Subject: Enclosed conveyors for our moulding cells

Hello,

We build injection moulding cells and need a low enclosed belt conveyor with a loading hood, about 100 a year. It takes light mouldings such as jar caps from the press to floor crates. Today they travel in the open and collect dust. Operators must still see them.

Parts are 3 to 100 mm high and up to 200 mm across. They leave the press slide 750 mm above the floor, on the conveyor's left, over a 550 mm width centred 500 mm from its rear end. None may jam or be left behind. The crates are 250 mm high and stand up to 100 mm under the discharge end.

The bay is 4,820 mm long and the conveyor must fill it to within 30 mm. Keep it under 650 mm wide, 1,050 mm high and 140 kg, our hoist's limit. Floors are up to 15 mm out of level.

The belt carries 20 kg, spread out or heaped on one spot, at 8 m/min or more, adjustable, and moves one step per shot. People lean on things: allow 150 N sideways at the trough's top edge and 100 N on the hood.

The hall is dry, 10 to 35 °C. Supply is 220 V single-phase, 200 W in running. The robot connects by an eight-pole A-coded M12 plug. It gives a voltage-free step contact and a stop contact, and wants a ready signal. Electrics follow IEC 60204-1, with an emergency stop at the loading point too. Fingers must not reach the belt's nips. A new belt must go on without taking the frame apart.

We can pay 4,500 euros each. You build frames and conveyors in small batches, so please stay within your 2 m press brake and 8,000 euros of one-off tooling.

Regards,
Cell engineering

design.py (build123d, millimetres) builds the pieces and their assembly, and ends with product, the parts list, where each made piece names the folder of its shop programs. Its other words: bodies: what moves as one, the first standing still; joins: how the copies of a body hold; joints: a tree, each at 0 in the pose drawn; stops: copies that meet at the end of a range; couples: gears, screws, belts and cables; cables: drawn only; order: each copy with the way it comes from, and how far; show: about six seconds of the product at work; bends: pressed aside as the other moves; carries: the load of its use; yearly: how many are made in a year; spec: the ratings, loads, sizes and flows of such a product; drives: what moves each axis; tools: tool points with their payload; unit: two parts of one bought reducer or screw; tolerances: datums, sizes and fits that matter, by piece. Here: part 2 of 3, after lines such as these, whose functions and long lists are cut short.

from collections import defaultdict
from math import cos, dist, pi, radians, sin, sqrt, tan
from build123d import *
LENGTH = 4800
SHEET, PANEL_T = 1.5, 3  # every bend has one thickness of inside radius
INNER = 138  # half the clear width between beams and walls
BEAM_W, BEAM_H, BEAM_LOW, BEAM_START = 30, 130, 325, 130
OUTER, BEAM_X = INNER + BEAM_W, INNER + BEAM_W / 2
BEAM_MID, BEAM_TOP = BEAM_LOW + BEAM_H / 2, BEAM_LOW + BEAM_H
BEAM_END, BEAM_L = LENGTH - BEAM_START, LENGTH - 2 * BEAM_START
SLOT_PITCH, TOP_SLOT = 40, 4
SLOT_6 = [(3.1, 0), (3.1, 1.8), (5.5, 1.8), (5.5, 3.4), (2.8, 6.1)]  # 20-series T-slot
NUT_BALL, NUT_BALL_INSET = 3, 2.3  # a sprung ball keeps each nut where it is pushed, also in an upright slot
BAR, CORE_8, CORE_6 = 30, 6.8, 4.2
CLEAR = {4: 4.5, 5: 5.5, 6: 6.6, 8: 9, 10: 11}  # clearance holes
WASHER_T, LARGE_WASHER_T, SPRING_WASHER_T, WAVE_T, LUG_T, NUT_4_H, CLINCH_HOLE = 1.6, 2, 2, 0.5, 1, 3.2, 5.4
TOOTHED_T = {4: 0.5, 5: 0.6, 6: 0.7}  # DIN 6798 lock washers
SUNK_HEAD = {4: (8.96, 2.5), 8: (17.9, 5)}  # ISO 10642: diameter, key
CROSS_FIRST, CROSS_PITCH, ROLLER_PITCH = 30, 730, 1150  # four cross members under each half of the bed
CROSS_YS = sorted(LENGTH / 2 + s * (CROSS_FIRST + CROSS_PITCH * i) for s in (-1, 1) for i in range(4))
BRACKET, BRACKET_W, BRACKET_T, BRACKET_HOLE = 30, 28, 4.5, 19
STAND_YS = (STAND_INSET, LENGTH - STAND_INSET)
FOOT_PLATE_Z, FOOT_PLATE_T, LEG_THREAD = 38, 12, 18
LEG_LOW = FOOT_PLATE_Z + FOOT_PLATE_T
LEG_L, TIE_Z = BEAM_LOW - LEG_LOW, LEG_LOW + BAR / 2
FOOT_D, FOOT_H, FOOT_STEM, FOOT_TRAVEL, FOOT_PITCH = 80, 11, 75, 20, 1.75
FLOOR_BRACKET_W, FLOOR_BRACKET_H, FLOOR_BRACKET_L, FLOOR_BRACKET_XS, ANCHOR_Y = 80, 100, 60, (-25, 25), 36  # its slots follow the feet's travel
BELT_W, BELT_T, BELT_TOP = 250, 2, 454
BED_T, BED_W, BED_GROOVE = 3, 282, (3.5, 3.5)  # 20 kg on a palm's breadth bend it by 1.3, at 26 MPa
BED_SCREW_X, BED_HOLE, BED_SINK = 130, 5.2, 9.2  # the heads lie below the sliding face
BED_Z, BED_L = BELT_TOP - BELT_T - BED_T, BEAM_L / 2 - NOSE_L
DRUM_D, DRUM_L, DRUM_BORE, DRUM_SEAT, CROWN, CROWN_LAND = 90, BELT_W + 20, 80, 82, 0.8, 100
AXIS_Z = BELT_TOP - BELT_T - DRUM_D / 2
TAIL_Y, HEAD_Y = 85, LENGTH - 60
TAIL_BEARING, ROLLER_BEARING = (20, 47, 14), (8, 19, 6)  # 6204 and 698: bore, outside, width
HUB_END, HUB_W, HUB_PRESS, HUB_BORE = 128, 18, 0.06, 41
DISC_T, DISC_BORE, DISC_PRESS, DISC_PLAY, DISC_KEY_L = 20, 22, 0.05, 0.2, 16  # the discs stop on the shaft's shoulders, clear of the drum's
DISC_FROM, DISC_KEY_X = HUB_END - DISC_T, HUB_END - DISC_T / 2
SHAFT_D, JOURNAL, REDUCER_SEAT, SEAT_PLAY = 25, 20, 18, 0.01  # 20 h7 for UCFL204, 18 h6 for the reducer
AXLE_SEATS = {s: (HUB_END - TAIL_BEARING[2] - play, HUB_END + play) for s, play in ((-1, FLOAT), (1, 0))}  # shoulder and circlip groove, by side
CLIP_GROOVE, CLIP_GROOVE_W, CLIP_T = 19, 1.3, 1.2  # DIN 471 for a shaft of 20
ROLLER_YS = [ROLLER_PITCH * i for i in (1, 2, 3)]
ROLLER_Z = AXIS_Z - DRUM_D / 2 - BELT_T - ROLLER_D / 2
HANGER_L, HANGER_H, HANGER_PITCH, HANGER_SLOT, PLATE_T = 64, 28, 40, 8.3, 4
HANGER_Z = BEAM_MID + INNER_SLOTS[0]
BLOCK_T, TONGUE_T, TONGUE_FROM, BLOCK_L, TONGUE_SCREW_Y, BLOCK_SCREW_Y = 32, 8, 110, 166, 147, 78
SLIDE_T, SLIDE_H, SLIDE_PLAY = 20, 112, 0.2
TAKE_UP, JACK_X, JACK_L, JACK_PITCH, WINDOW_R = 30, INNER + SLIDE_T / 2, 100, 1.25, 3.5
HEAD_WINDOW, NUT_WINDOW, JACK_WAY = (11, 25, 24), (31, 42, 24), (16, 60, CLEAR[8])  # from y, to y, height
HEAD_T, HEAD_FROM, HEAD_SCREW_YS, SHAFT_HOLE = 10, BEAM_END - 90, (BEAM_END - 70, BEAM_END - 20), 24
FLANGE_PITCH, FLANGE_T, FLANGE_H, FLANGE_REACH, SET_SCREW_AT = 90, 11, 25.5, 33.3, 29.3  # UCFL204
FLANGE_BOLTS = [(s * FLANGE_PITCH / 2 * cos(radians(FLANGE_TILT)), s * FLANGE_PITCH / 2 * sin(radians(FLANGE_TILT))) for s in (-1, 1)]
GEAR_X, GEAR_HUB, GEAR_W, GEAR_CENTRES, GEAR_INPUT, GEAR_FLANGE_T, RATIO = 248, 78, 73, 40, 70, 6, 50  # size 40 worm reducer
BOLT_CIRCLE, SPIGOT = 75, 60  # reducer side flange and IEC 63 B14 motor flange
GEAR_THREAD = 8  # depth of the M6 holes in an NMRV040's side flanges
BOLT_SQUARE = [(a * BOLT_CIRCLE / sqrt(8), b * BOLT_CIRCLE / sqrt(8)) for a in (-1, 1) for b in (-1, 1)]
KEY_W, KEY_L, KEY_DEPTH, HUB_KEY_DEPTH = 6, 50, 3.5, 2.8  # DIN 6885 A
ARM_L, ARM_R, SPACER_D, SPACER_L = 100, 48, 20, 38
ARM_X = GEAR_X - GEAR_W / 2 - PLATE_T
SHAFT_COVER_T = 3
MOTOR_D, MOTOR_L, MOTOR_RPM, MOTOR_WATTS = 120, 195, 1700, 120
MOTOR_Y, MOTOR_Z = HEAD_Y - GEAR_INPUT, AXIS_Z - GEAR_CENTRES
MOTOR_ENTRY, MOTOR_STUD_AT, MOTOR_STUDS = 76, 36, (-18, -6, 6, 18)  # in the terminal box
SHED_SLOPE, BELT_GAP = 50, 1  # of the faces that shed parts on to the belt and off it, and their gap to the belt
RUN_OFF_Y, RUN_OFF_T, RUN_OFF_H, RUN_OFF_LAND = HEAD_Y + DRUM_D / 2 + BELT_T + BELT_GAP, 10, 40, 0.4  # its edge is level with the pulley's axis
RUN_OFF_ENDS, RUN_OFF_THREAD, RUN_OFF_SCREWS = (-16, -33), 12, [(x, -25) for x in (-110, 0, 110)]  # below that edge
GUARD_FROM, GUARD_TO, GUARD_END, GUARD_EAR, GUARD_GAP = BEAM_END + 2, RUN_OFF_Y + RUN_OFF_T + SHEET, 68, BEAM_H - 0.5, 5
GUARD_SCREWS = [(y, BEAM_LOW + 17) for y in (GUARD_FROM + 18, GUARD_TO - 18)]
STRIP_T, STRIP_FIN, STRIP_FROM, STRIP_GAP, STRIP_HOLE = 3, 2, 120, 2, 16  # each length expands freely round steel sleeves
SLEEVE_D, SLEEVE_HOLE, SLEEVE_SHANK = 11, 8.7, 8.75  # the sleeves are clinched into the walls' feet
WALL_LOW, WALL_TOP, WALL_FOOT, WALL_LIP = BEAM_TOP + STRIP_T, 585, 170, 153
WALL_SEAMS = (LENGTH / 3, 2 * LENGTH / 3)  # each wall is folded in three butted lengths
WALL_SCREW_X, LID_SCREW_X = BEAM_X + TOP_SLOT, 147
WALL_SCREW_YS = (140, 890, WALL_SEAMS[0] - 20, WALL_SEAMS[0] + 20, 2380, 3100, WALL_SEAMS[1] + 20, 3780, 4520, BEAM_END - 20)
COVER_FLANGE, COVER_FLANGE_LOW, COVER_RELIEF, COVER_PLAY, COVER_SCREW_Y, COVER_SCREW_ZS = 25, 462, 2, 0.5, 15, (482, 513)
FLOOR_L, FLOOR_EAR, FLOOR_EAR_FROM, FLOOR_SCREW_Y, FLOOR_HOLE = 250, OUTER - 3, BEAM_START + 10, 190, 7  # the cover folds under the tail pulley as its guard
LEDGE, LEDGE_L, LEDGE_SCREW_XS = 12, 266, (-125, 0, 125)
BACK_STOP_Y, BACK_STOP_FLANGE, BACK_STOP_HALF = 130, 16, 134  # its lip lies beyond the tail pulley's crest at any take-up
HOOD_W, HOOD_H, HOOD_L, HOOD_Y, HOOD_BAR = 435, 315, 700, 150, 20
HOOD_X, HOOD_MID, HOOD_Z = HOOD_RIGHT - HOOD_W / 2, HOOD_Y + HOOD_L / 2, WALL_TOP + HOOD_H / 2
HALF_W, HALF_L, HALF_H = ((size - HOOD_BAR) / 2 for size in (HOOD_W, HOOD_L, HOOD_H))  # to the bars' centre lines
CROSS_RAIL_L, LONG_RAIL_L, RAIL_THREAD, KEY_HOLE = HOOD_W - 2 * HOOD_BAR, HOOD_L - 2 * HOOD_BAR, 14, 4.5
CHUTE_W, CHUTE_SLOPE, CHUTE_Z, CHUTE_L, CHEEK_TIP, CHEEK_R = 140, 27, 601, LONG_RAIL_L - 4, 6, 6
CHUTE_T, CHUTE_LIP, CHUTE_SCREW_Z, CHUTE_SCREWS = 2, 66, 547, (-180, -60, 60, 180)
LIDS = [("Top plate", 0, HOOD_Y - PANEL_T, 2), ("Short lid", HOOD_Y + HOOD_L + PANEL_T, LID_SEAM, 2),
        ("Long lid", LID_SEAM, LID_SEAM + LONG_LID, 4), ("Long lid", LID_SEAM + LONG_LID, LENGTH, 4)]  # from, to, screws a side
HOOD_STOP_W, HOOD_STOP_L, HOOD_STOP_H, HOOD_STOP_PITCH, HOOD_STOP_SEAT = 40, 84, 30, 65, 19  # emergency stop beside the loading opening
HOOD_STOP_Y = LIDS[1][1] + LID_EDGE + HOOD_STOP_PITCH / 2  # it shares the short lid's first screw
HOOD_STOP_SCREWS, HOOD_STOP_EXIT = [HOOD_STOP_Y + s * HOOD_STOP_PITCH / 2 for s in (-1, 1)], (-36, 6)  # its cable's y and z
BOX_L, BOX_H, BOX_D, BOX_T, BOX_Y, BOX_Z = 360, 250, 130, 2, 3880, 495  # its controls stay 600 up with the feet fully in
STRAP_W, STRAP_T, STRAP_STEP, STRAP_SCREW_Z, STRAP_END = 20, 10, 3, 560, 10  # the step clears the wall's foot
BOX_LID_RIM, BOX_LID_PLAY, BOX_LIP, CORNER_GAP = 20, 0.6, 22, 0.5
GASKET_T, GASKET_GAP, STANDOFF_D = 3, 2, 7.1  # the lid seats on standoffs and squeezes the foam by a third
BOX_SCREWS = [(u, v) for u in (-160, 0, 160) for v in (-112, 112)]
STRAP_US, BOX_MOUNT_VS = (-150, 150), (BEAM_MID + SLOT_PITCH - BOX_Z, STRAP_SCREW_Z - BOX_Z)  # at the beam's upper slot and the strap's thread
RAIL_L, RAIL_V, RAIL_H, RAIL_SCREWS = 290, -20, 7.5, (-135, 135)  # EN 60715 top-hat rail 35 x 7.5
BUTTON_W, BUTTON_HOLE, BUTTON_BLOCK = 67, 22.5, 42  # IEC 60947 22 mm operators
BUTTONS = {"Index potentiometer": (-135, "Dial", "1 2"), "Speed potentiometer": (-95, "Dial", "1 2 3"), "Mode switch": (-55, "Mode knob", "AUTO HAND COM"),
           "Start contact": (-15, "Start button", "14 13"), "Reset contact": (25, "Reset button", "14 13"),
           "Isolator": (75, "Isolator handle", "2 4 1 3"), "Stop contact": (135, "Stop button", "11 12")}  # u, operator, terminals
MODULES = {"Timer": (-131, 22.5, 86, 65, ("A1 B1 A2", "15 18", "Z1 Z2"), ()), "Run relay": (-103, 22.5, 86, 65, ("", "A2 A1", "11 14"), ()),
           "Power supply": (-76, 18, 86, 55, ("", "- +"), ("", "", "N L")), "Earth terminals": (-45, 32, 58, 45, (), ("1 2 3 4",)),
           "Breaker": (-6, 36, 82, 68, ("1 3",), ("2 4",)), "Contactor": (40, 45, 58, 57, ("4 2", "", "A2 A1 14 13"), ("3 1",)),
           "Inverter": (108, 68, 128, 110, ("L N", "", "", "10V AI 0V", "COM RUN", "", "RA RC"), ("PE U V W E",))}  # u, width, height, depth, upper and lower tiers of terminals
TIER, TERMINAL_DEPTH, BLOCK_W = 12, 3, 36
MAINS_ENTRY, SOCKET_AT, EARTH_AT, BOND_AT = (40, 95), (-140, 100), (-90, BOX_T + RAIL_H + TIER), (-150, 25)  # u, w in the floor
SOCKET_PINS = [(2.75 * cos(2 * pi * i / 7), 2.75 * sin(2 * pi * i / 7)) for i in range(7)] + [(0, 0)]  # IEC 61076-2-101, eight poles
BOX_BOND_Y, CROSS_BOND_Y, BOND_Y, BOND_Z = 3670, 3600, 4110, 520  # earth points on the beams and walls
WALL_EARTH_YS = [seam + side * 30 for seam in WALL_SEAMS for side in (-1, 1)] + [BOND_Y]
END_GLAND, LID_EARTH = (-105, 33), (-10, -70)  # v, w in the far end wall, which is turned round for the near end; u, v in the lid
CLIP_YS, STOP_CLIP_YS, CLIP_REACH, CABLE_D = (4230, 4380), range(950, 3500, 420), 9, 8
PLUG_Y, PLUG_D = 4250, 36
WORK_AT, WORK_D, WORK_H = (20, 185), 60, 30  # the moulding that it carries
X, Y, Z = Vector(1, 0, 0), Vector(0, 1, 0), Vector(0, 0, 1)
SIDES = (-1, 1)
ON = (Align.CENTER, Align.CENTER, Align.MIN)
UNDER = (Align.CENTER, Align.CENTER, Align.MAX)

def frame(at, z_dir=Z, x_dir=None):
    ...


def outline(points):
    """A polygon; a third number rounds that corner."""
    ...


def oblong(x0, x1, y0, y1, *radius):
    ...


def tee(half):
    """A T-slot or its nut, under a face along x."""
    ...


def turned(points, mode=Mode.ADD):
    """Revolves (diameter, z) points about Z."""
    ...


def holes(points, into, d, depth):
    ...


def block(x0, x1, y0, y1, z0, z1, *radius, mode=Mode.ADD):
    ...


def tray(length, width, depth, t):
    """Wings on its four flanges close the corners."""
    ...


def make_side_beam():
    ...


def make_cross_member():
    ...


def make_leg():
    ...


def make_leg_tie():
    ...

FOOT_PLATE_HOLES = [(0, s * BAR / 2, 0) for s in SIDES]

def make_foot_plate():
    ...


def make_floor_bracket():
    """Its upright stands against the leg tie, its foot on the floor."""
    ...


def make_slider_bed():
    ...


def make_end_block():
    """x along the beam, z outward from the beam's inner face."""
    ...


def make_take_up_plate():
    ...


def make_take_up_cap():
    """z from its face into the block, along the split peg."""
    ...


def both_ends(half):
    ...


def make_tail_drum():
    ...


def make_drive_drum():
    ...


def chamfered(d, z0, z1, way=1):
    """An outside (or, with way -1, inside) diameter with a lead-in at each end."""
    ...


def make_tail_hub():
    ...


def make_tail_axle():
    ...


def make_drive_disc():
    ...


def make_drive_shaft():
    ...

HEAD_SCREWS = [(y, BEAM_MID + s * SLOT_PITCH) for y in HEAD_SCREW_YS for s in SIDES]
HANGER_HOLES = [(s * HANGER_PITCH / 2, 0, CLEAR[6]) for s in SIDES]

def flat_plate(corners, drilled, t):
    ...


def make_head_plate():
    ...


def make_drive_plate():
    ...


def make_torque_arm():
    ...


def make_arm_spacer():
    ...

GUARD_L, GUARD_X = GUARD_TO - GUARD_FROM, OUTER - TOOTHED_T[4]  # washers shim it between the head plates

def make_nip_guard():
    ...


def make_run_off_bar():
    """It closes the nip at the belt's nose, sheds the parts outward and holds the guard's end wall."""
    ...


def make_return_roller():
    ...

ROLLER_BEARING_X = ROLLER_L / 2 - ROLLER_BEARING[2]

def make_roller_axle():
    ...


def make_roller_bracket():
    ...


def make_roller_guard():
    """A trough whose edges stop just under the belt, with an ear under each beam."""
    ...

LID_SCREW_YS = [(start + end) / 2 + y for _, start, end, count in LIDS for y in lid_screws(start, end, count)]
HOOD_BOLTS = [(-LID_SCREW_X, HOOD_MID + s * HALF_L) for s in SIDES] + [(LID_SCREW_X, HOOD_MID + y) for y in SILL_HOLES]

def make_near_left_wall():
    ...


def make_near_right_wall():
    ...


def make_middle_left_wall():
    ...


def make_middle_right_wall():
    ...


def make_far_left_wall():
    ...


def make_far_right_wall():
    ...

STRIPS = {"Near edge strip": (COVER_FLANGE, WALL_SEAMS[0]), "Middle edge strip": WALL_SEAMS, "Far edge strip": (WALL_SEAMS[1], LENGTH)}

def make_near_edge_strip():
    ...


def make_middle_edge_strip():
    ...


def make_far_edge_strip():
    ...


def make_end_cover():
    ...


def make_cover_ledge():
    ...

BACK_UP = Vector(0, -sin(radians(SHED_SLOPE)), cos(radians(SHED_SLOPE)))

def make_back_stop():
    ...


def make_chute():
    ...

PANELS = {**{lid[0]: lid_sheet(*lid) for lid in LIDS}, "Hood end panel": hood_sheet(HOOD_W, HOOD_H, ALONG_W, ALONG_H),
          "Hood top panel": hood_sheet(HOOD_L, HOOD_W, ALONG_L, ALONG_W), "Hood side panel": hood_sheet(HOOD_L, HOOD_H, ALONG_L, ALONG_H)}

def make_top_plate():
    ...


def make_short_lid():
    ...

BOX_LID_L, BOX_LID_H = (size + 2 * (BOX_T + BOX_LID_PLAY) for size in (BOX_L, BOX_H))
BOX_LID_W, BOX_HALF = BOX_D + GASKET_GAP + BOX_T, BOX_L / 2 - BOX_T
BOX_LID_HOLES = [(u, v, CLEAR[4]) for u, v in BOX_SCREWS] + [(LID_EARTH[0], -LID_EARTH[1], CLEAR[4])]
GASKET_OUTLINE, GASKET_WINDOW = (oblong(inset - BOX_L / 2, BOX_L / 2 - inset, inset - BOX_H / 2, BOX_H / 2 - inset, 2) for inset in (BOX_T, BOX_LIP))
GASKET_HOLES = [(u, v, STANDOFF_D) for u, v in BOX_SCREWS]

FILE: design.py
def make_box_gasket():
    with BuildPart() as gasket:
        add(flat_plate(GASKET_OUTLINE, GASKET_HOLES, GASKET_T))
        extrude(outline(GASKET_WINDOW), GASKET_T, mode=Mode.SUBTRACT)
    return gasket.part


def make_box_lid():
    with BuildPart() as lid:
        tray(BOX_LID_L, BOX_LID_H, BOX_LID_RIM, BOX_T)
        for u, v, d in BOX_LID_HOLES:
            holes([(u, v)], Z, d, BOX_T)
    return lid.part


# ---- Standard parts
CAP_HEAD = {6: (10, 5), 8: (13, 6)}  # ISO 4762: diameter, key
BUTTON_HEAD = {4: (7.6, 2.2, 2.5), 5: (9.5, 2.75, 3), 6: (10.5, 3.3, 4)}  # ISO 7380: diameter, height, key
HEXAGON = {4: 7, 5: 8, 6: 10, 8: 13, 10: 16, 12: 18, 16: 24}


def hexagon(across, z0, z1, mode=Mode.ADD):
    with BuildSketch(Plane.XY.offset(z0)) as sketch:
        RegularPolygon(across / 2, 6, major_radius=False)
    extrude(sketch.sketch, z1 - z0, mode=mode)


def make_cap_screw(d, length):
    head, key = CAP_HEAD[d]
    with BuildPart() as screw:
        turned([(0, -length), (d, -length), (d, 0), (head, 0), (head, 0.9 * d), (0.9 * head, d), (0, d)])
        hexagon(key, d / 2, d, Mode.SUBTRACT)
    return screw.part


def make_button_screw(d, length):
    head, height, key = BUTTON_HEAD[d]
    with BuildPart() as screw:
        with BuildSketch(Plane.XZ):
            with BuildLine():
                Polyline((0.6 * key, height), (0, height), (0, -length), (d / 2, -length), (d / 2, 0), (head / 2, 0), (head / 2, 0.15 * height))
                RadiusArc((0.6 * key, height), (head / 2, 0.15 * height), 0.6 * head)
            make_face()
        revolve(axis=Axis.Z)
        hexagon(key, 0.4 * height, height, Mode.SUBTRACT)
    return screw.part


def make_sunk_screw(d, length):
    head, key = SUNK_HEAD[d]
    with BuildPart() as screw:
        turned([(0, -length), (d, -length), (d, (d - head) / 2), (head, 0), (0, 0)])
        hexagon(key, -0.7 * key, 0, Mode.SUBTRACT)
    return screw.part


def make_bolt(d, length, head):
    with BuildPart() as bolt:
        Cylinder(d / 2, length, align=UNDER)
        hexagon(HEXAGON[d], 0, head)
    return bolt.part


def make_set_screw(d, length):
    with BuildPart() as screw:
        turned([(0, -length), (d - 1.2, -length), (d, 0.6 - length), (d, 0), (0, 0)])
        hexagon(d / 2, -length / 2, 0, Mode.SUBTRACT)
    return screw.part


def make_nut(d, height):
    with BuildPart() as nut:
        hexagon(HEXAGON[d], 0, height)
        Hole(d / 2)
    return nut.part


def make_nyloc_nut(d, flats, height):
    with BuildPart() as nut:
        hexagon(HEXAGON[d], 0, flats)
        turned([(0, flats), (0.94 * HEXAGON[d], flats), (0.8 * HEXAGON[d], height), (0, height)])
        Hole(d / 2)
    return nut.part


def make_ring(bore, outside, width):
    with BuildPart() as ring:
        Cylinder(outside / 2, width, align=ON)
        Hole(bore / 2)
    return ring.part


def make_clinch_nut():
    with BuildPart() as nut:
        turned([(4, -0.9), (CLINCH_HOLE, -0.9), (CLINCH_HOLE, 0), (7.9, 0), (7.9, 2), (4, 2)])
    return nut.part


def make_spacer_sleeve():
    with BuildPart() as sleeve:
        turned([(CLEAR[6], 0), (SLEEVE_D, 0), (SLEEVE_D, STRIP_T), (SLEEVE_SHANK, STRIP_T), (SLEEVE_SHANK, STRIP_T + 1.4), (CLEAR[6], STRIP_T + 1.4)])
    return sleeve.part


def make_slot_nut(half, slot, d, length):
    """Under the profile's face z = 0, with the slot along x; its ball bears on the slot's floor."""
    with BuildPart() as nut:
        extrude(Plane.YZ * tee(half), length / 2, both=True)
        holes([(0, 0)], -Z, d, half[-1][1])
        with Locations((length / 2 - NUT_BALL_INSET, 0, NUT_BALL / 2 - slot[-1][1])):
            Sphere(NUT_BALL / 2)
    return nut.part


def make_corner_bracket():
    """Its two legs lie along x and y."""
    t = BRACKET_T
    with BuildPart() as bracket:
        extrude(outline([(0, 0), (BRACKET, 0), (BRACKET, t), (t, BRACKET), (0, BRACKET)]), BRACKET_W / 2, both=True)
        block(t, BRACKET, t, BRACKET, 3 - BRACKET_W / 2, BRACKET_W / 2 - 3, mode=Mode.SUBTRACT)
        holes([(BRACKET_HOLE, 0, 0)], Y, CLEAR[6], t)
        holes([(0, BRACKET_HOLE, 0)], X, CLEAR[6], t)
    return bracket.part


def make_levelling_foot():
    with BuildPart() as foot:
        turned([(0, 4), (30, 4), (FOOT_D - 12, 0), (FOOT_D, 0), (FOOT_D, 3, 2), (40, FOOT_H - 1, 30), (20, FOOT_H), (12, FOOT_H), (12, FOOT_STEM), (0, FOOT_STEM)])
    return foot.part


def make_circlip():
    with BuildPart() as clip:
        with BuildSketch():
            with Locations((-0.5, 0)):
                Circle(11.7)
            with Locations((11.3, -3), (11.3, 3)):
                Circle(2.2)
                Circle(1, mode=Mode.SUBTRACT)
            Circle(CLIP_GROOVE / 2, mode=Mode.SUBTRACT)
            Rectangle(JOURNAL, 2, align=(Align.MIN, Align.CENTER), mode=Mode.SUBTRACT)
        extrude(amount=CLIP_T)
    return clip.part


def make_belt():
    with BuildPart() as belt:
        with BuildSketch(Plane.YZ):
            SlotCenterToCenter(HEAD_Y - TAIL_Y, DRUM_D + 2 * BELT_T)
            SlotCenterToCenter(HEAD_Y - TAIL_Y, DRUM_D, mode=Mode.SUBTRACT)
        extrude(amount=BELT_W / 2, both=True)
    return belt.part


def make_flange_housing():
    with BuildPart() as housing:
        extrude(outline([(-73, 0, 11.5), (0, -32.9, 30), (73, 0, 11.5), (0, 32.9, 30)]), FLANGE_T)  # 113 x 60
        turned([(0, 0), (58, 0), (56, FLANGE_H, 3), (0, FLANGE_H)])
        turned([(0, 0), (42, 0), (42, 7), (29.7, 7), (29.7, 11), (38.1, 11), (38.1, 19), (29.7, 19), (29.7, 23), (42, 23), (42, FLANGE_H), (0, FLANGE_H)], Mode.SUBTRACT)
        holes([(s * FLANGE_PITCH / 2, 0) for s in SIDES], Z, 12, FLANGE_T)
    return housing.part


def make_flange_inner_ring():
    with BuildPart() as ring:
        turned([(JOURNAL, 2.3), (29.6, 2.3), (29.6, 11.05), (38, 11.05), (38, 18.95), (29.6, 18.95), (29.6, FLANGE_REACH),
                *chamfered(JOURNAL, 0, FLANGE_REACH, -1)[:1:-1]])
        for way in (Y, -Y):
            holes([(0, 0, SET_SCREW_AT)], way, 6, JOURNAL)
    return ring.part


def make_key(length):
    with BuildPart() as key:
        with BuildSketch():
            SlotOverall(length, KEY_W)
        extrude(amount=KEY_W)
    return key.part


def make_reducer_case():
    """z along the output shaft; the worm runs along x under it, with the motor at -x."""
    w, worm = GEAR_W / 2, (-GEAR_INPUT, -GEAR_CENTRES, 0)
    with BuildPart() as case:
        block(-50, 50, -71.5, 50, -20, 20, 8)
        for u in (-35, 35):
            block(u - 9, u + 9, 41, 50, 1 - w, w - 1, 2)
        block(26, 44, -71.5, -62.5, 1 - w, w - 1, 2)
        Cylinder(43.5, GEAR_W)
        Cylinder(SPIGOT / 2, GEAR_W + 4)
        with Locations(frame(worm, X)):
            Cylinder(45, GEAR_FLANGE_T, align=ON)
            Cylinder(23, GEAR_INPUT + 52, align=ON)
        Cylinder(35.5, 26, mode=Mode.SUBTRACT)
        Cylinder(20, 44.1, mode=Mode.SUBTRACT)
        Cylinder(15.03, GEAR_HUB, mode=Mode.SUBTRACT)
        holes([worm], X, SPIGOT, 3)
        holes([worm], X, 20.06, GEAR_INPUT + 45.05)
        holes([(-30.05, -GEAR_CENTRES, 0)], X, 28, 60.1)
        holes([(-GEAR_INPUT, v - GEAR_CENTRES, u) for u, v in BOLT_SQUARE], X, CLEAR[5], GEAR_FLANGE_T)
        for s in SIDES:
            holes([(u, v, s * w) for u, v in BOLT_SQUARE], Z * -s, 6, GEAR_THREAD)
    return case.part


def make_shaft_cover():
    with BuildPart() as cover:
        turned([(SPIGOT + 0.5, 0), (87, 0), (87, SHAFT_COVER_T), (64.5, SHAFT_COVER_T), (63, 17, 4), (0, 17), (0, 15), (SPIGOT - 1, 15, 2)])
        holes(BOLT_SQUARE, Z, CLEAR[6], SHAFT_COVER_T)
    return cover.part


def make_reducer_wheel():
    with BuildPart() as wheel:
        turned(both_ends([(61.8, 9), (38, 9), (38, 22), (30, 22), (30, GEAR_HUB / 2), (REDUCER_SEAT + 0.8, GEAR_HUB / 2), (REDUCER_SEAT, GEAR_HUB / 2 - 0.4)]))
        block(0, REDUCER_SEAT / 2 + HUB_KEY_DEPTH, -KEY_W / 2, KEY_W / 2, -GEAR_HUB / 2, GEAR_HUB / 2, mode=Mode.SUBTRACT)
    return wheel.part


def make_reducer_worm():
    """z from the motor's flange into the reducer."""
    with BuildPart() as worm:
        turned([(11, 4), (20, 4), (20, 40), (24, 40), (24, 44), (18, 44), (18, 96), (24, 96), (24, 100), (20, 100), (20, 115), (0, 115), (0, 25), (11, 25)])
        block(0, 7.3, -2, 2, 4, 25, mode=Mode.SUBTRACT)
    return worm.part


def make_motor_case():
    """The flange's face is z = 0, the body lies below it and the terminal box stands toward +x."""
    with BuildPart() as case:
        turned([(0, 2.5), (SPIGOT, 2.5), (SPIGOT, 0), (90, 0), (90, -10), (104, -18), (104, -135), (MOTOR_D, -135), (MOTOR_D, -MOTOR_L, 14), (0, -MOTOR_L)])
        with BuildSketch(Plane.XY.offset(-22)):
            with PolarLocations(MOTOR_D / 2 - 5, 19, 45, 285):
                Rectangle(9, 2.5)
        extrude(amount=-113)
        extrude(Plane.YZ.offset(38) * outline(oblong(-35, 35, -100, -22, 6)), 54, dir=X)
        with Locations((MOTOR_ENTRY, 0, -100)):
            Cylinder(10, 20, align=UNDER)
        block(58, 89, -32, 32, -97, -25, mode=Mode.SUBTRACT)
        with Locations(*[frame((58, u, -MOTOR_STUD_AT), X) for u in MOTOR_STUDS]):
            Cylinder(2.5, 22, align=ON)
        holes([(MOTOR_ENTRY, 0, -97)], -Z, CABLE_D + 0.2, 23)
        turned([(0, 2.5), (12.06, 2.5), (12.06, -15.95), (70, -15.95), (70, -42), (54.6, -42), (54.6, -108), (70, -108), (70, -134.05), (12.06, -134.05),
                (12.06, -150), (MOTOR_D - 3, -150), (MOTOR_D - 3, 1.5 - MOTOR_L, 12.5), (0, 1.5 - MOTOR_L)], Mode.SUBTRACT)
        with BuildSketch(Plane.XY.offset(-MOTOR_L)):  # air inlet
            with GridLocations(11, 11, 6, 6):
                Rectangle(7, 7)
        extrude(amount=2, mode=Mode.SUBTRACT)
        with BuildSketch(Plane.XY.offset(-135)):  # air outlets between the fins
            with PolarLocations(55.3, 24, 7.5):
                Rectangle(5, 9)
        extrude(amount=-15, mode=Mode.SUBTRACT)
        holes(BOLT_SQUARE, -Z, 5, 12)
    return case.part


def make_motor_rotor():
    with BuildPart() as rotor:
        turned([(0, 23), (11, 23), (11, 0), (12, 0), (12, -16), (17, -16), (17, -42), (54, -42), (54, -108), (17, -108), (17, -134), (12, -134), (12, -156),
                (96, -156), (96, -158), (22, -158), (22, -180), (0, -180)])
        block(0, 7, -2, 2, 5, 21)
        with BuildSketch(Plane.XY.offset(-158)):  # fan blades
            with PolarLocations(28, 7):
                Rectangle(38, 2)
        extrude(amount=-20)
    return rotor.part


# ---- Switchgear
def terminal_row(width, names):
    """Where each terminal lies across its device."""
    count = len(names.split())
    return {name: width * ((i + 0.5) / count - 0.5) for i, name in enumerate(names.split())}


def module_terminals(name):
    """For each terminal: across, above (1) or below (-1), out from the rail."""
    _, width, _, _, upper, lower = MODULES[name]
    return {mark: (u, s, TIER * i) for s, tiers in ((1, upper), (-1, lower)) for i, names in enumerate(tiers, 1) for mark, u in terminal_row(width, names).items()}


def make_din_rail():
    half = [(13.5, 0), (13.5, RAIL_H - 1), (17.5, RAIL_H - 1), (17.5, RAIL_H), (12.5, RAIL_H), (12.5, 1)]
    with BuildPart() as rail:
        extrude(Plane.YZ * outline(half + [(-v, w) for v, w in half[::-1]]), RAIL_L / 2, both=True)
        holes([(u, 0) for u in RAIL_SCREWS], Z, CLEAR[4], 1)
    return rail.part


def make_module(name):
    """A device that clips over the rail's lips at z = 0, with push-in terminals above and below."""
    _, width, height, depth, *_ = MODULES[name]
    a, b, shoulder = width / 2, height / 2, depth - 16
    with BuildPart() as module:
        block(-a, a, -b, b, -4, shoulder)
        block(-a, a, 18 - b, b - 18, shoulder, depth)
        block(-a, a, -17.5, 17.5, -1, 0, mode=Mode.SUBTRACT)
        block(-a, a, -15.5, 15.5, -4, -1, mode=Mode.SUBTRACT)
        for u, s, w in module_terminals(name).values():
            holes([(u, s * b, w)], Y * -s, 4, TERMINAL_DEPTH)
        if name == "Breaker":
            block(3 - a, a - 3, -3.5, 3.5, depth, depth + 8)  # toggle
    return module.part


def make_contact_block(name):
    """Its ring nut draws the operator down on the panel at z = 0."""
    with BuildPart() as contact:
        Cylinder(15, 10, align=UNDER)
        block(-BLOCK_W / 2, BLOCK_W / 2, -15, 15, -BUTTON_BLOCK, -10, 2)
        holes([(0, 0)], -Z, 22, 14)
        holes([(u, 0, -BUTTON_BLOCK) for u in terminal_row(BLOCK_W, BUTTONS[name][2]).values()], Z, 4, TERMINAL_DEPTH)
    return contact.part


BARREL = [(0, -12), (22, -12), (22, 0)]


def make_stop_button():
    with BuildPart() as button:
        turned([*BARREL, (30, 0), (30, 10), (20, 10), (20, 18), (40, 18), (40, 30, 7), (0, 32)])
    return button.part


def make_push_button():
    with BuildPart() as button:
        turned([*BARREL, (29, 0), (29, 11, 2), (23, 11), (23, 9), (0, 9)])
    return button.part


def make_mode_knob():
    with BuildPart() as knob:
        turned([*BARREL, (29, 0), (29, 11, 2), (0, 11)])
        block(-3, 3, -12, 12, 11, 25, 2)
    return knob.part


def make_dial():
    with BuildPart() as dial:
        turned([*BARREL, (30, 0), (30, 10), (20, 10), (18, 26, 2), (0, 26)])
        with Locations((0, 0, 10)), PolarLocations(13, 11, 45, 297):  # scale
            Box(3, 0.6, 0.6, mode=Mode.SUBTRACT)
        block(-9, -2, -0.4, 0.4, 25.5, 26, mode=Mode.SUBTRACT)  # pointer
    return dial.part


def make_hood_stop_case():
    a, b = HOOD_STOP_W / 2, HOOD_STOP_L / 2
    with BuildPart() as case:
        block(-a, a, -b, b, 0, HOOD_STOP_H, 1.5)
        with Locations(*[(0, y - HOOD_STOP_Y, HOOD_STOP_H) for y in HOOD_STOP_SCREWS]):
            CounterBoreHole(CLEAR[4] / 2, 4.5, HOOD_STOP_H - HOOD_STOP_SEAT)
        holes([(0, 0, HOOD_STOP_H)], -Z, 16, 10)
        holes([(a, *HOOD_STOP_EXIT)], -X, CABLE_D + 0.2, a - 5)
    return case.part


def make_hood_stop_button():
    with BuildPart() as button:
        turned([(0, -10), (16, -10), (16, 10), (32, 10), (32, 20, 6), (0, 21)])
    return button.part


def make_isolator_handle():
    with BuildPart() as handle:
        turned([*BARREL, (48, 0), (48, 6), (36, 6), (36, 14), (0, 14)])
        block(-21, 21, -5, 5, 14, 30, 3)
        holes([(13, -5, 22)], Y, 7, 10)  # for a padlock
    return handle.part


def make_gland():
    with BuildPart() as gland:
        turned([(0, -8), (16, -8), (16, 0), (15.2, 0), (15.2, 5.5), (21.2, 5.5), (21.2, 19), (15.2, 25), (0, 25)])
        hexagon(19, 0, 3.5)
        Hole(CABLE_D / 2 + 0.1)
    return gland.part


def make_robot_socket():
    with BuildPart() as socket:
        turned([(0, -12), (12, -12), (12, 0), (15, 0), (15, 14), (12, 14), (12, 6), (8, 6), (8, 13), (0, 13)])
        hexagon(16, 0, 4)
        holes([(u, v, 13) for u, v in SOCKET_PINS], -Z, 0.8, 6)
        block(-4, -3.3, -0.7, 0.7, 6, 13, mode=Mode.SUBTRACT)  # A-coding key
    return socket.part


def make_bridging_plug():
    with BuildPart() as plug:
        turned([(8.2, 6), (12, 6), (12, 14), (15, 14), (15, 24), (13, 26), (11, 42, 2), (0, 42), (0, 13), (8.2, 13)])
    return plug.part


def make_cable_clip():
    with BuildPart() as clip:
        extrude(Plane.YZ * tee([(4.1, 0), (4.1, 2.2), (7, 2.2), (7, 4.5)]), 5, both=True)
        extrude(Plane.YZ * outline([(-7, 0), (7, 0), (7, CLIP_REACH + 7, 6), (-7, CLIP_REACH + 7, 6)]), 5, both=True)
        holes([(-5, 0, CLIP_REACH)], X, CABLE_D + 0.2, 10)
    return clip.part


def make_mains_plug():
    with BuildPart() as plug:
        turned([(0, 0), (12, 0), (15, 20), (PLUG_D, 32, 6), (PLUG_D, 55), (0, 55)])
        with Locations((-9.5, 0, 55), (9.5, 0, 55), (0, 11, 55)):
            Cylinder(2.4, 19, align=ON)
    return plug.part


def make_moulding():
    with BuildPart() as cap:
        turned([(0, 0), (WORK_D - 4, 0, 2), (WORK_D, WORK_H), (WORK_D - 3, WORK_H), (WORK_D - 7, 1.5), (0, 1.5)])
    return cap.part


# ---- Where every copy goes, in the order of assembly
places, joins, order = defaultdict(list), [], []
slot_nuts = defaultdict(list)  # by the profile that they are loaded into
NUT_LIFT = 25


def put(piece, at, z_dir=Z, x_dir=None):
    places[piece].append(frame(at, z_dir, x_dir))
    return f"{piece}-{len(places[piece])}"


def step(copies, way=None, travel=60):
    copies = [copies] if isinstance(copies, str) else list(copies)
    return {"put": copies} if way is None else {"put": copies, "from": tuple(way), "travel": travel}


def by_path(copies, *moves):
    return {**step(copies), "path": [tuple(move) for move in moves]}


def group(name, steps, way, travel):
    return [{"group": name, "steps": steps}, step("@" + name, way, travel)]


def slot_screw(screw, nut, profile, at, out, along, grip):
    """A screw through grip into a nut in the slot of a profile, whose face is at at."""
    slot_nuts[profile].append(put(nut, at, out, along))
    return put(screw, Vector(at) + out * grip, out)


def with_nut(screw, nut, at, out, grip):
    return put(screw, at, out), put(nut, Vector(at) - out * grip, -out, Z if abs(out.Y) > 0.5 else Y)


def stack(at, out, *layers):
    """Pieces, each with its thickness, one on another."""
    return [put(piece, at + out * sum(t for _, t in layers[:i]), out) for i, (piece, _) in enumerate(layers)]


def earth_stud(at, out, stud_way=(), nut_way=(), t=BOX_T):
    locked = [("Toothed washer M4", TOOTHED_T[4]), ("Nut M4", NUT_4_H)]
    return [by_path(put("Earth stud", at, out), out * 2 * NUT_LIFT, *stud_way),
            *[by_path(name, out * -NUT_LIFT, *nut_way) for name in stack(at - out * t, -out, *locked, ("Earth lug", LUG_T), *locked)]]


def corner_bracket(at, a, b, on_a, on_b):
    """Steps for a bracket whose legs run along a, on the profile on_a, and along b, on on_b."""
    steps = [step(put("Corner bracket", at, a.cross(b), a), (a + b).normalized(), 30)]
    for along, out, profile in ((a, b, on_a), (b, a, on_b)):
        steps.append(step(slot_screw("Screw M6x12", "Slot nut M6", profile, Vector(at) + along * BRACKET_HOLE, out, along, BRACKET_T), out, 30))
    return steps


# Ladder frame and bed
beams = {s: put("Side beam", (s * BEAM_X, BEAM_END if s > 0 else BEAM_START, BEAM_MID), Y * -s, X * s) for s in SIDES}
members, bed_screws = [], []
for y in CROSS_YS:
    member, way = put("Cross member", (-INNER, y, BED_Z - BAR / 2), X), 1 if y < LENGTH / 2 - CROSS_FIRST or y == LENGTH / 2 + CROSS_FIRST else -1
    members.append(member)
    for s in SIDES:
        order += corner_bracket((s * INNER, y + way * BAR / 2, BED_Z - BAR / 2), Y * way, X * -s, beams[s], member)
        bed_screws.append(slot_screw("Sunk screw M4x10", "Slot nut M4", member, (s * BED_SCREW_X, y, BED_Z), Z, X, BED_T - (BED_SINK - SUNK_HEAD[4][0]) / 2))
order += [step(put("Slider bed", (0, LENGTH / 2, BED_Z), Z, X * s), Y * s, BEAM_L / 2 + 20) for s in SIDES] + [step(bed_screws, Z)]

# Return rollers
rollers = []
for y in ROLLER_YS:
    tube, axle = put("Return roller", (0, y, ROLLER_Z), X), put("Roller axle", (0, y, ROLLER_Z), X)
    turning, steps, screws = [tube], [step(tube), step(axle, X, 300)], []
    for s in SIDES:
        inner, outer = (put(f"Roller bearing {ring} ring", (s * ROLLER_BEARING_X, y, ROLLER_Z), X * s) for ring in ("inner", "outer"))
        turning.append(outer)
        joins.append([outer, tube, "press"])
        steps += [step([inner, outer], X * s), step(put("Roller bracket", (s * INNER, y, HANGER_Z), X * -s, Y * -s), X * s)]
        screws.append(step([slot_screw("Screw M6x12", "Slot nut M6", beams[s], (s * INNER, y + u, HANGER_Z), X * -s, Y, PLATE_T) for u, _, _ in HANGER_HOLES], X * -s, 30))
    rollers.append(turning)
    order += group(f"roller {len(rollers)}", steps, -Z, 80) + screws

# Drive pulley: the discs are keyed and pressed, with no heat; seats that must run true to each other are turned in one chucking
head_axis, tail_axis = Vector(0, HEAD_Y, AXIS_Z), Vector(0, TAIL_Y, AXIS_Z)
drive_drum, drive_shaft = put("Drive drum", head_axis, X), put("Drive shaft", head_axis, X)
discs = {s: put("Drive disc", head_axis + X * s * DISC_FROM, X * s) for s in SIDES}
disc_keys = [put("Disc key", head_axis + Vector(s * DISC_KEY_X, DISC_BORE / 2 - KEY_DEPTH), Y) for s in SIDES]
joins += [[disc, other, "press"] for disc in discs.values() for other in (drive_drum, drive_shaft)]
drive_pulley = [drive_drum, drive_shaft, *discs.values(), *disc_keys]
order += group("drive pulley", [step(drive_shaft), step(disc_keys, Y), step(discs[1], X, 200), step(drive_drum, -X, 320), step(discs[-1], -X, 80)], Y, 150)
for s, piece in ((-1, "Head plate"), (1, "Drive plate")):
    out, face = X * s, s * (OUTER + HEAD_T)
    housing, ring = put("Flange housing", head_axis + out * OUTER, -out, (0, *FLANGE_BOLTS[1])), put("Flange inner ring", head_axis + out * OUTER, -out)
    bolts, nuts = zip(*[with_nut("Bolt M10x35", "Nyloc nut M10", head_axis + Vector(face, u, v), out, HEAD_T + FLANGE_T) for u, v in FLANGE_BOLTS])
    drive_pulley.append(ring)
    order += [*group(piece.lower(), [step(put(piece, head_axis + X * min(face, s * OUTER), X)), step([housing, ring], -out), step(bolts, out), step(nuts, -out)], out, 170),
              step([put("Spring washer M8", (face, y, z), out) for y, z in HEAD_SCREWS], out),
              step([slot_screw("Screw M8x20", "Slot nut M8", beams[s], (s * OUTER, y, z), out, Y, HEAD_T + SPRING_WASHER_T) for y, z in HEAD_SCREWS], out)]
for v in SIDES:  # the set screws are tightened once both plates are fast and the drum is centred
    grubs = [put("Set screw M6x6", head_axis + X * s * (OUTER - SET_SCREW_AT) + Z * v * (JOURNAL / 2 + 6), Z * v) for s in SIDES]
    drive_pulley += grubs
    order.append(step(grubs, Z * v))

# Tail pulley and take-up
tail_drum, tail_axle = put("Tail drum", tail_axis, X), put("Tail axle", tail_axis, X)
tail_pulley, take_up, jacks = [tail_drum], [tail_axle], {}
steps = [step(tail_drum), step(tail_axle, X, 320)]
for s in SIDES:
    out = X * s
    hub, clip = put("Tail hub", tail_axis + out * (HUB_END - HUB_W), out), put("Circlip", tail_axis + out * AXLE_SEATS[s][1], out)
    inner, outer = (put(f"Tail bearing {ring} ring", tail_axis + out * (HUB_END - TAIL_BEARING[2]), out) for ring in ("inner", "outer"))
    seat = Vector(s * JACK_X, HEAD_WINDOW[1], AXIS_Z)
    brake = stack(Vector(s * JACK_X, NUT_WINDOW[0], AXIS_Z), Y, ("Wave washer M8", WAVE_T), ("Nyloc nut M8", 0))  # the nut is set once, and turns with the jack
    jacks[s] = [put("Jack screw", seat - Y * WASHER_T, -Y), put("Washer M8", seat, -Y), *brake]
    tail_pulley += [hub, outer]
    take_up += [inner, clip]
    joins += [[hub, tail_drum, "press"], [outer, hub, "press"]]
    steps += [step(hub, out), step([inner, outer], out), step(clip, out),
              *group(f"jack {len(jacks)}", [step(jacks[s][0]), *[step(name, Y, 100) for name in jacks[s][1:]]], -Y, 60)]
order += group("tail pulley", steps, -Y, 150)
for s in SIDES:
    out, at = X * s, Vector(s * (INNER + BLOCK_T), BLOCK_SCREW_Y, BEAM_MID)
    plate, cap = put("Take-up plate", (s * JACK_X - SLIDE_T / 2, 0, BEAM_MID), X), put("Take-up cap", (s * JACK_X, 0, AXIS_Z), Y, -X)
    joins.append([cap, plate, "snap"])  # its barbs are ramped, and let go at about 30 N
    order += [step(plate, out), step(put("End block", (s * INNER, 0, BEAM_MID), out), out), step(cap, -Y),
              step([slot_screw("Screw M6x16", "Slot nut M6", beams[s], (s * OUTER, TONGUE_SCREW_Y, BEAM_MID + i * SLOT_PITCH), out, Y, TONGUE_T) for i in (-1, 0, 1)], out),
              step(put("Washer M8", at, out), out), step(put("Screw M8x30", at + out * WASHER_T, out), out)]
# The open belt is drawn in, and the lace's pin closes it where the slack return run hangs below the beams; an old belt pulls its spare through
order.append({"put": [put("Belt", (head_axis + tail_axis) / 2)], "in_place": "threaded"})

# Stands
feet = []
for number, y in enumerate(STAND_YS, 1):
    tie = put("Leg tie", (-INNER, y, TIE_Z), X, Z)
    legs = {s: put("Leg", (s * BEAM_X, y, LEG_LOW)) for s in SIDES}
    fittings, hanging = [], []
    anchoring = [step(put("Floor bracket", (0, y + BAR, 0)), Y),
                 step([slot_screw("Screw M6x12", "Slot nut M6", tie, (x, y + BAR, TIE_Z), Y, X, PLATE_T) for x in FLOOR_BRACKET_XS], Y)]
    for s in SIDES:
        under = Vector(s * BEAM_X, y, FOOT_PLATE_Z)
        plate, foot, nut = put("Foot plate", under, -Z), put("Levelling foot", (s * BEAM_X, y, 0)), put("Lock nut M12", under, -Z)
        feet.append((foot, nut, plate, under))
        for v in SIDES:
            fittings += corner_bracket((s * INNER, y + v * BAR / 2, TIE_Z + BAR / 2), Z, X * -s, legs[s], tie)
            hanging += corner_bracket((s * BEAM_X, y + v * BAR, BEAM_LOW), -Z, Y * v, legs[s], beams[s])
        fittings += [step(plate, -Z), step([put("Sunk screw M8x25", under + Vector(at), -Z) for at in FOOT_PLATE_HOLES], -Z),
                     *group(f"foot {len(feet)}", [step(foot), step(nut, Z)], -Z, 60)]
    steps = [step(tie), step(slot_nuts[tie], X, 300)]
    for s in SIDES:
        steps += [step(legs[s], X * s), step(slot_nuts[legs[s]], Z, 300)]
    order += group(f"stand {number}", steps + fittings, -Z, 60) + hanging + anchoring

# Nip guard and run-off bar
guard, run_off = put("Nip guard", (0, GUARD_FROM, BEAM_LOW)), put("Run-off bar", (0, RUN_OFF_Y, AXIS_Z))
steps, fixing, bar_ends = [step(guard)], [], [(RUN_OFF_Y + RUN_OFF_T / 2, AXIS_Z + z) for z in RUN_OFF_ENDS]
for s in SIDES:
    clinched = [put("Clinch nut M4", (s * (GUARD_X - SHEET), y, z), X * -s) for y, z in GUARD_SCREWS]
    joins += [[nut, guard, "press"] for nut in clinched]
    steps.append(step(clinched, X * -s, 15))
    for screw, points, way in (("Screw M4x16", GUARD_SCREWS, -Z), ("Screw M4x20", bar_ends, Y)):
        fixing += [step([put("Toothed washer M4", (s * GUARD_X, y, z), X * s) for y, z in points], way),
                   step([put(screw, (s * (OUTER + HEAD_T), y, z), X * s) for y, z in points], X * s, 25)]
steps += [step(run_off, -Y), step([put("Screw M4x10", (x, GUARD_TO, AXIS_Z + z), Y) for x, z in RUN_OFF_SCREWS], Y)]
order += group("nip guard", steps, Y, 150) + fixing
order += [step([put("Roller guard", (0, y, BEAM_LOW - SHEET)) for y in ROLLER_YS], -Z),
          step([slot_screw("Screw M6x8", "Slot nut M6", beams[s], (s * BEAM_X, y, BEAM_LOW), -Z, Y, SHEET) for y in ROLLER_YS for s in SIDES], -Z)]

# Gearmotor
gear_at, motor_at = head_axis + X * GEAR_X, Vector(GEAR_X, MOTOR_Y, MOTOR_Z)
reducer = [put("Reducer case", gear_at, X), put("Reducer wheel", gear_at, X), put("Reducer worm", motor_at, Y, Z)]
motor = [put("Motor case", motor_at, Y, Z), put("Motor rotor", motor_at, Y, Z)]
steps = [step(reducer), step(motor, -Y)]
for u, v in BOLT_SQUARE:
    steps += [by_path(name, Y * 16, X * 2 * u) for name in stack(motor_at + Vector(u, GEAR_FLANGE_T, v), Y, ("Toothed washer M5", TOOTHED_T[5]), ("Bolt M5x16", 0))]
washers, screws = zip(*[stack(head_axis + Vector(ARM_X, u, v), -X, ("Toothed washer M6", TOOTHED_T[6]), ("Screw M6x12", 0)) for u, v in BOLT_SQUARE])
steps += [step(put("Torque arm", head_axis + X * ARM_X, X), -X), step(washers, -X), step(screws, -X)]
key = put("Key", gear_at + Y * (REDUCER_SEAT / 2 - KEY_DEPTH), Y)
retainer = stack(gear_at + X * (GEAR_HUB / 2), X, ("Large washer", LARGE_WASHER_T), ("Toothed washer M6", TOOTHED_T[6]), ("Screw M6x16", 0))
anchor = head_axis - Z * ARM_L
arm_bolt, arm_nut = with_nut("Screw M8x60", "Nyloc nut M8", anchor + X * (OUTER + HEAD_T + SPACER_L), X, SPACER_L + HEAD_T)
drive_pulley += [key, reducer[1], *retainer]
order += [step(put("Arm spacer", anchor + X * (OUTER + HEAD_T), X), X), step(arm_bolt, X, 120), step(arm_nut, -X, 30),
          step(key, Y), *group("gearmotor", steps, X, 120), *[step(name, X) for name in retainer], step(put("Shaft cover", gear_at + X * (GEAR_W / 2), X), X),
          step([put("Cap screw M6x10", gear_at + Vector(GEAR_W / 2 + SHAFT_COVER_T, u, v), X) for u, v in BOLT_SQUARE], X)]


# Control box
def in_box(u, v, w):
    return Vector(OUTER + STRAP_T + w, BOX_Y + u, BOX_Z + v)


box, rail = put("Control box", in_box(0, 0, 0), X), put("DIN rail", in_box(0, RAIL_V, BOX_T), X)
box_ends = {s: put("Box end", in_box(s * BOX_L / 2, 0, 0), Y * -s, Z * -s) for s in SIDES}
standoffs = [put("Standoff M4x4", in_box(u, v, BOX_D - BOX_T), X) for u, v in BOX_SCREWS]
joins += [[end, box, "weld"] for end in box_ends.values()]  # TIG all round, lips and reliefs too, and dressed flat under the gasket
joins += [[standoff, box, "press"] for standoff in standoffs]
steps = [step(box), *[step(box_ends[s], Y * s) for s in SIDES],
         *[by_path(standoff, X * -10, Y * (-u / 4) + Z * (-v / 2), X * 30) for standoff, (u, v) in zip(standoffs, BOX_SCREWS)]]
screws, nuts = zip(*[with_nut("Screw M4x8", "Nut M4", in_box(u, RAIL_V, 0), -X, BOX_T + 1) for u in RAIL_SCREWS])
modules = [put(name, in_box(sizes[0], RAIL_V, BOX_T + RAIL_H), X) for name, sizes in MODULES.items()]
joins += [[module, rail, "clamp"] for module in modules]
mains_entry, socket_at, earth_at, bond_at = (in_box(u, -BOX_H / 2, w) for u, w in (MAINS_ENTRY, SOCKET_AT, EARTH_AT, BOND_AT))
stop_entry, motor_exit = (in_box(s * BOX_L / 2, s * END_GLAND[0], END_GLAND[1]) for s in SIDES)
lid_earth = in_box(*LID_EARTH, BOX_LID_W)
for piece, nut, at, out, aside in (("Gland", "Gland nut", mains_entry, -Z, []), ("Gland", "Gland nut", motor_exit, Y, [Z * NUT_LIFT]),
                                   ("Gland", "Gland nut", stop_entry, -Y, [Z * -NUT_LIFT]), ("Robot socket", "Socket nut", socket_at, -Z, [])):
    fitting, nut = with_nut(piece, nut, at, out, BOX_T)
    steps += [step(fitting, out), by_path(nut, out * -NUT_LIFT, *aside, X * BOX_D)]
steps += earth_stud(earth_at, -Z, nut_way=[X * BOX_D]) + earth_stud(bond_at + Z * BOX_T, Z, stud_way=[X * BOX_D])
steps += [*group("switchgear", [step(rail), step(nuts, X), *[step(module, Y, RAIL_L + 20) for module in modules]], X, 150), step(screws, -X)]
for name, (u, operator, _) in BUTTONS.items():
    steps += [step(put(operator, in_box(u, BOX_H / 2, BUTTON_W), Z, Y), Z), by_path(put(name, in_box(u, BOX_H / 2 - BOX_T, BUTTON_W), Z, Y), Z * -BOX_LIP, X * 100)]
order += [step([put("Box strap", (OUTER, BOX_Y + u, BEAM_MID), X) for u in STRAP_US], X),
          step([slot_screw("Screw M6x16", "Slot nut M6", beams[1], (OUTER, BOX_Y + u, BEAM_MID - SLOT_PITCH), X, Y, STRAP_T) for u in STRAP_US], X),
          *group("control box", steps, X, 60),
          step([slot_screw("Screw M6x20", "Slot nut M6", beams[1], in_box(u, BOX_MOUNT_VS[0], -STRAP_T), X, Y, STRAP_T + BOX_T) for u in STRAP_US], X, 150),
          step([put("Screw M6x8", in_box(u, BOX_MOUNT_VS[1], BOX_T), X) for u in STRAP_US], X, 150),
          step(put("Bridging plug", socket_at, -Z), -Z), step(put("Box gasket", in_box(0, 0, BOX_D), X), X)]
order += group("box lid", [step(put("Box lid", in_box(0, 0, BOX_LID_W), -X)), *earth_stud(lid_earth, X)], X, 60)
order.append(step([put("Screw M4x8", in_box(u, v, BOX_LID_W), X) for u, v in BOX_SCREWS], X))
low_slot, high_slot = BEAM_MID - SLOT_PITCH, BEAM_MID + SLOT_PITCH
clips = [put("Cable clip", (OUTER, y, z), X) for ys, z in ((CLIP_YS, low_slot), (STOP_CLIP_YS, high_slot)) for y in ys]
joins += [[clip, beams[1], "clamp"] for clip in clips]
slot_nuts[beams[1]] += clips
# Side, y and z of each: box, then left and right wall, then the lead from beam to beam
beam_earths = [(1, BOX_BOND_Y, low_slot), *[(s, y, z) for y, z in ((BOND_Y, BEAM_MID), (CROSS_BOND_Y, low_slot)) for s in SIDES]]
for s, y, z in beam_earths:
    out, at = X * s, Vector(s * OUTER, y, z)
    order += [step(name, out) for name in stack(at, out, ("Earth washer", WASHER_T), ("Earth lug M6", LUG_T))]
    order.append(step(slot_screw("Earth screw", "Slot nut M6", beams[s], at, out, Y, WASHER_T + LUG_T), out))
plug_at = Vector(mains_entry.X, PLUG_Y, PLUG_D / 2)
order.append(step(put("Mains plug", plug_at, Y), X))

# Strips, walls, chute and end cover
WALLS = {f"{length} {side} wall": (s, start, end) for length, start, end in zip(("Near", "Middle", "Far"), (0, *WALL_SEAMS), (*WALL_SEAMS, LENGTH))
         for s, side in zip(SIDES, ("left", "right"))}
order.append(step([put(piece, (0, (start + end) / 2, BEAM_TOP), Y * -s, X * s) for piece, (start, end) in STRIPS.items() for s in SIDES], Z))
for piece, (s, start, end) in WALLS.items():
    sheet, sleeves = put(piece, (0, 0, 0)), [put("Spacer sleeve", (s * WALL_SCREW_X, y, BEAM_TOP)) for y in WALL_SCREW_YS if start < y < end]
    joins += [[sleeve, sheet, "press"] for sleeve in sleeves]
    order += group(piece.lower(), [step(sheet), step(sleeves, -Z)], Z, 60)
wall_earths = {s: [Vector(s * INNER, y, BOND_Z) for y in WALL_EARTH_YS] for s in SIDES}
for s in SIDES:
    for at in wall_earths[s]:
        order += earth_stud(at, X * -s, t=SHEET)
for s in SIDES:
    order.append(by_path([slot_screw("Screw M6x12", "Slot nut M6", beams[s], (s * WALL_SCREW_X, y, BEAM_TOP), Z, Y, STRIP_T + SHEET) for y in WALL_SCREW_YS], Z * 20, X * s * 9, Z * 150))
screws, nuts = zip(*[with_nut("Screw M4x10", "Nyloc nut M4", (CHUTE_T - INNER, HOOD_MID + y, CHUTE_SCREW_Z), X, CHUTE_T + SHEET) for y in CHUTE_SCREWS])
slope = Vector(cos(radians(CHUTE_SLOPE)), 0, -sin(radians(CHUTE_SLOPE)))
order += [step(put("Chute", (-INNER, HOOD_MID, CHUTE_Z), slope.cross(Y), slope), Z), step(screws, X), step(nuts, -X)]
cover = put("End cover", (0, 0, WALL_TOP), Y)
steps, fixing = [step(cover)], []
for s in SIDES:
    clinched = [put("Clinch nut M4", (s * (INNER - SHEET), COVER_SCREW_Y, z), X * -s) for z in COVER_SCREW_ZS]
    joins += [[nut, cover, "press"] for nut in clinched]
    steps.append(step(clinched, X * -s, 15))
    fixing += [step([put("Screw M4x8", (s * (INNER + SHEET), COVER_SCREW_Y, z), X * s) for z in COVER_SCREW_ZS], X * s),
               step(slot_screw("Screw M6x8", "Slot nut M6", beams[s], (s * BEAM_X, FLOOR_SCREW_Y, BEAM_LOW), -Z, Y, SHEET), -Z)]
steps += [step(put("Back-stop", (0, BACK_STOP_Y, BELT_TOP + BELT_GAP), (0, -BACK_UP.Y, BACK_UP.Z), X), Y),
          step(put("Cover ledge", (0, 2 * SHEET + LEDGE / 2, WALL_TOP - LEDGE / 2), Y), Y),
          step([put("Screw M4x12", (x, 0, WALL_TOP - LEDGE / 2), -Y) for x in LEDGE_SCREW_XS], -Y)]
order += group("end cover", steps, -Y, FLOOR_L + 20) + fixing

# Hood: glazed on top, at both ends and on the right; parts enter on the left
hood_at, bars, glazing = Vector(HOOD_X, HOOD_MID, HOOD_Z), {}, []  # bars: middle, direction, length


def hood_bar(piece, offset, along, length):
    name = put(piece, hood_at + offset, along, X if along == Z else Z)
    bars[name] = (hood_at + offset, along, length)
    return name


def loaded_bar(name):
    """Steps that load a hood bar with its nuts and, if it is a rail or a sill, its end screws."""
    middle, along, length = bars[name]
    # The end screws go in slack, and are tightened through the posts' key holes once the frame stands
    ends = [step(put("Screw M5x12", middle + along * s * (length / 2 + SLOT_6[1][1]), along * s), along * s) for s in SIDES if along != Z]
    return [step(name), step(slot_nuts[name], along, length + 20), *ends]


posts = [hood_bar("Hood post", Vector(s * HALF_W, v * HALF_L, 0), Z, HOOD_H) for s in SIDES for v in SIDES]
cross_sills = [hood_bar("Hood cross sill", Vector(0, v * HALF_L, -HALF_H), X, CROSS_RAIL_L) for v in SIDES]
long_sill = hood_bar("Hood long sill", Vector(HALF_W, 0, -HALF_H), Y, LONG_RAIL_L)
top_rails = ([hood_bar("Hood cross rail", Vector(0, v * HALF_L, HALF_H), X, CROSS_RAIL_L) for v in SIDES]
             + [hood_bar("Hood long rail", Vector(s * HALF_W, 0, HALF_H), Y, LONG_RAIL_L) for s in SIDES])
for piece, out, along, reach in (("Hood end panel", -Y, X, HOOD_L), ("Hood end panel", Y, X, HOOD_L), ("Hood side panel", X, Y, HOOD_W), ("Hood top panel", Z, Y, HOOD_H)):
    face, screws = hood_at + out * (reach / 2), []
    for u, v, _ in PANELS[piece][2]:
        at = face + along * u + out.cross(along) * v
        bar = min(bars, key=lambda name: (at - out * (HOOD_BAR / 2) - bars[name][0]).cross(bars[name][1]).length)
        screws.append(slot_screw("Screw M5x8", "Slot nut M5", bar, at, out, bars[bar][1], PANEL_T))
    glazing += [step(put(piece, face, out, along), out), step(screws, out)]
steps = loaded_bar(long_sill)
for name in (*posts[2:], *cross_sills, *posts[:2], *top_rails):
    steps += group(name.lower().replace("-", " "), loaded_bar(name), -Z if name in cross_sills else Z, 60)
screws, nuts = zip(*[with_nut("Screw M4x30", "Nyloc nut M4", (x, y, WALL_TOP + HOOD_BAR + WASHER_T), Z, WASHER_T + HOOD_BAR + SHEET) for x, y in HOOD_BOLTS])
order += [*group("hood frame", steps, Z, 150), step([put("Washer M4", (x, y, WALL_TOP + HOOD_BAR)) for x, y in HOOD_BOLTS], Z), step(screws, Z), step(nuts, -Z, 20), *glazing]

# Lids, the stop at the hood, and the moulding that comes in over the chute
for piece, start, end, _ in LIDS:
    order.append(step(put(piece, (0, (start + end) / 2, WALL_TOP), Z, Y), -Y if start == 0 else (Y + Z).normalized()))
hood_stop_at = Vector(-LID_SCREW_X, HOOD_STOP_Y, WALL_TOP + PANEL_T)
order.append(step([put("Hood stop case", hood_stop_at), put("Hood stop button", hood_stop_at + Z * HOOD_STOP_H)], Z))
lid_fixings = [("Screw M4x12", s, y, 0) for s in SIDES for y in LID_SCREW_YS if s > 0 or y not in HOOD_STOP_SCREWS]
lid_fixings += [("Screw M4x30", -1, y, HOOD_STOP_SEAT) for y in HOOD_STOP_SCREWS]
screws, nuts = zip(*[with_nut(screw, "Nyloc nut M4", (s * LID_SCREW_X, y, WALL_TOP + PANEL_T + seat), Z, seat + PANEL_T + SHEET) for screw, s, y, seat in lid_fixings])
order += [step(screws, Z), step(nuts, -Z, 20), by_path(put("Moulding", (*WORK_AT, BELT_TOP)), Y * 200 + Z * 20, Z * 260, X * -400)]

if __name__ == "__main__":
    def copies(name, piece):
        return [place * piece for place in places[name]]

    assembly = Compound(children=[
        *copies("Side beam", make_side_beam()),  # Side beam
        *copies("Cross member", make_cross_member()),  # Cross member
        *copies("Slider bed", make_slider_bed()),  # Slider bed
        *copies("Leg", make_leg()),  # Leg
        *copies("Leg tie", make_leg_tie()),  # Leg tie
        *copies("Foot plate", make_foot_plate()),  # Foot plate
        *copies("Floor bracket", make_floor_bracket()),  # Floor bracket
        *copies("End block", make_end_block()),  # End block
        *copies("Take-up plate", make_take_up_plate()),  # Take-up plate
        *copies("Take-up cap", make_take_up_cap()),  # Take-up cap
        *copies("Tail drum", make_tail_drum()),  # Tail drum
        *copies("Tail hub", make_tail_hub()),  # Tail hub
        *copies("Tail axle", make_tail_axle()),  # Tail axle
        *copies("Drive drum", make_drive_drum()),  # Drive drum
        *copies("Drive disc", make_drive_disc()),  # Drive disc
        *copies("Drive shaft", make_drive_shaft()),  # Drive shaft
        *copies("Head plate", make_head_plate()),  # Head plate
        *copies("Drive plate", make_drive_plate()),  # Drive plate
        *copies("Torque arm", make_torque_arm()),  # Torque arm
        *copies("Arm spacer", make_arm_spacer()),  # Arm spacer
        *copies("Nip guard", make_nip_guard()),  # Nip guard
        *copies("Run-off bar", make_run_off_bar()),  # Run-off bar
        *copies("Return roller", make_return_roller()),  # Return roller
        *copies("Roller axle", make_roller_axle()),  # Roller axle
        *copies("Roller bracket", make_roller_bracket()),  # Roller bracket
        *copies("Roller guard", make_roller_guard()),  # Roller guard
        *copies("Near edge strip", make_near_edge_strip()),  # Near edge strip
        *copies("Middle edge strip", make_middle_edge_strip()),  # Middle edge strip
        *copies("Far edge strip", make_far_edge_strip()),  # Far edge strip
        *copies("Near left wall", make_near_left_wall()),  # Near left wall
        *copies("Near right wall", make_near_right_wall()),  # Near right wall
        *copies("Middle left wall", make_middle_left_wall()),  # Middle left wall
        *copies("Middle right wall", make_middle_right_wall()),  # Middle right wall
        *copies("Far left wall", make_far_left_wall()),  # Far left wall
        *copies("Far right wall", make_far_right_wall()),  # Far right wall
        *copies("End cover", make_end_cover()),  # End cover
        *copies("Cover ledge", make_cover_ledge()),  # Cover ledge
        *copies("Back-stop", make_back_stop()),  # Back-stop
        *copies("Chute", make_chute()),  # Chute
        *copies("Top plate", make_top_plate()),  # Top plate
        *copies("Short lid", make_short_lid()),  # Short lid
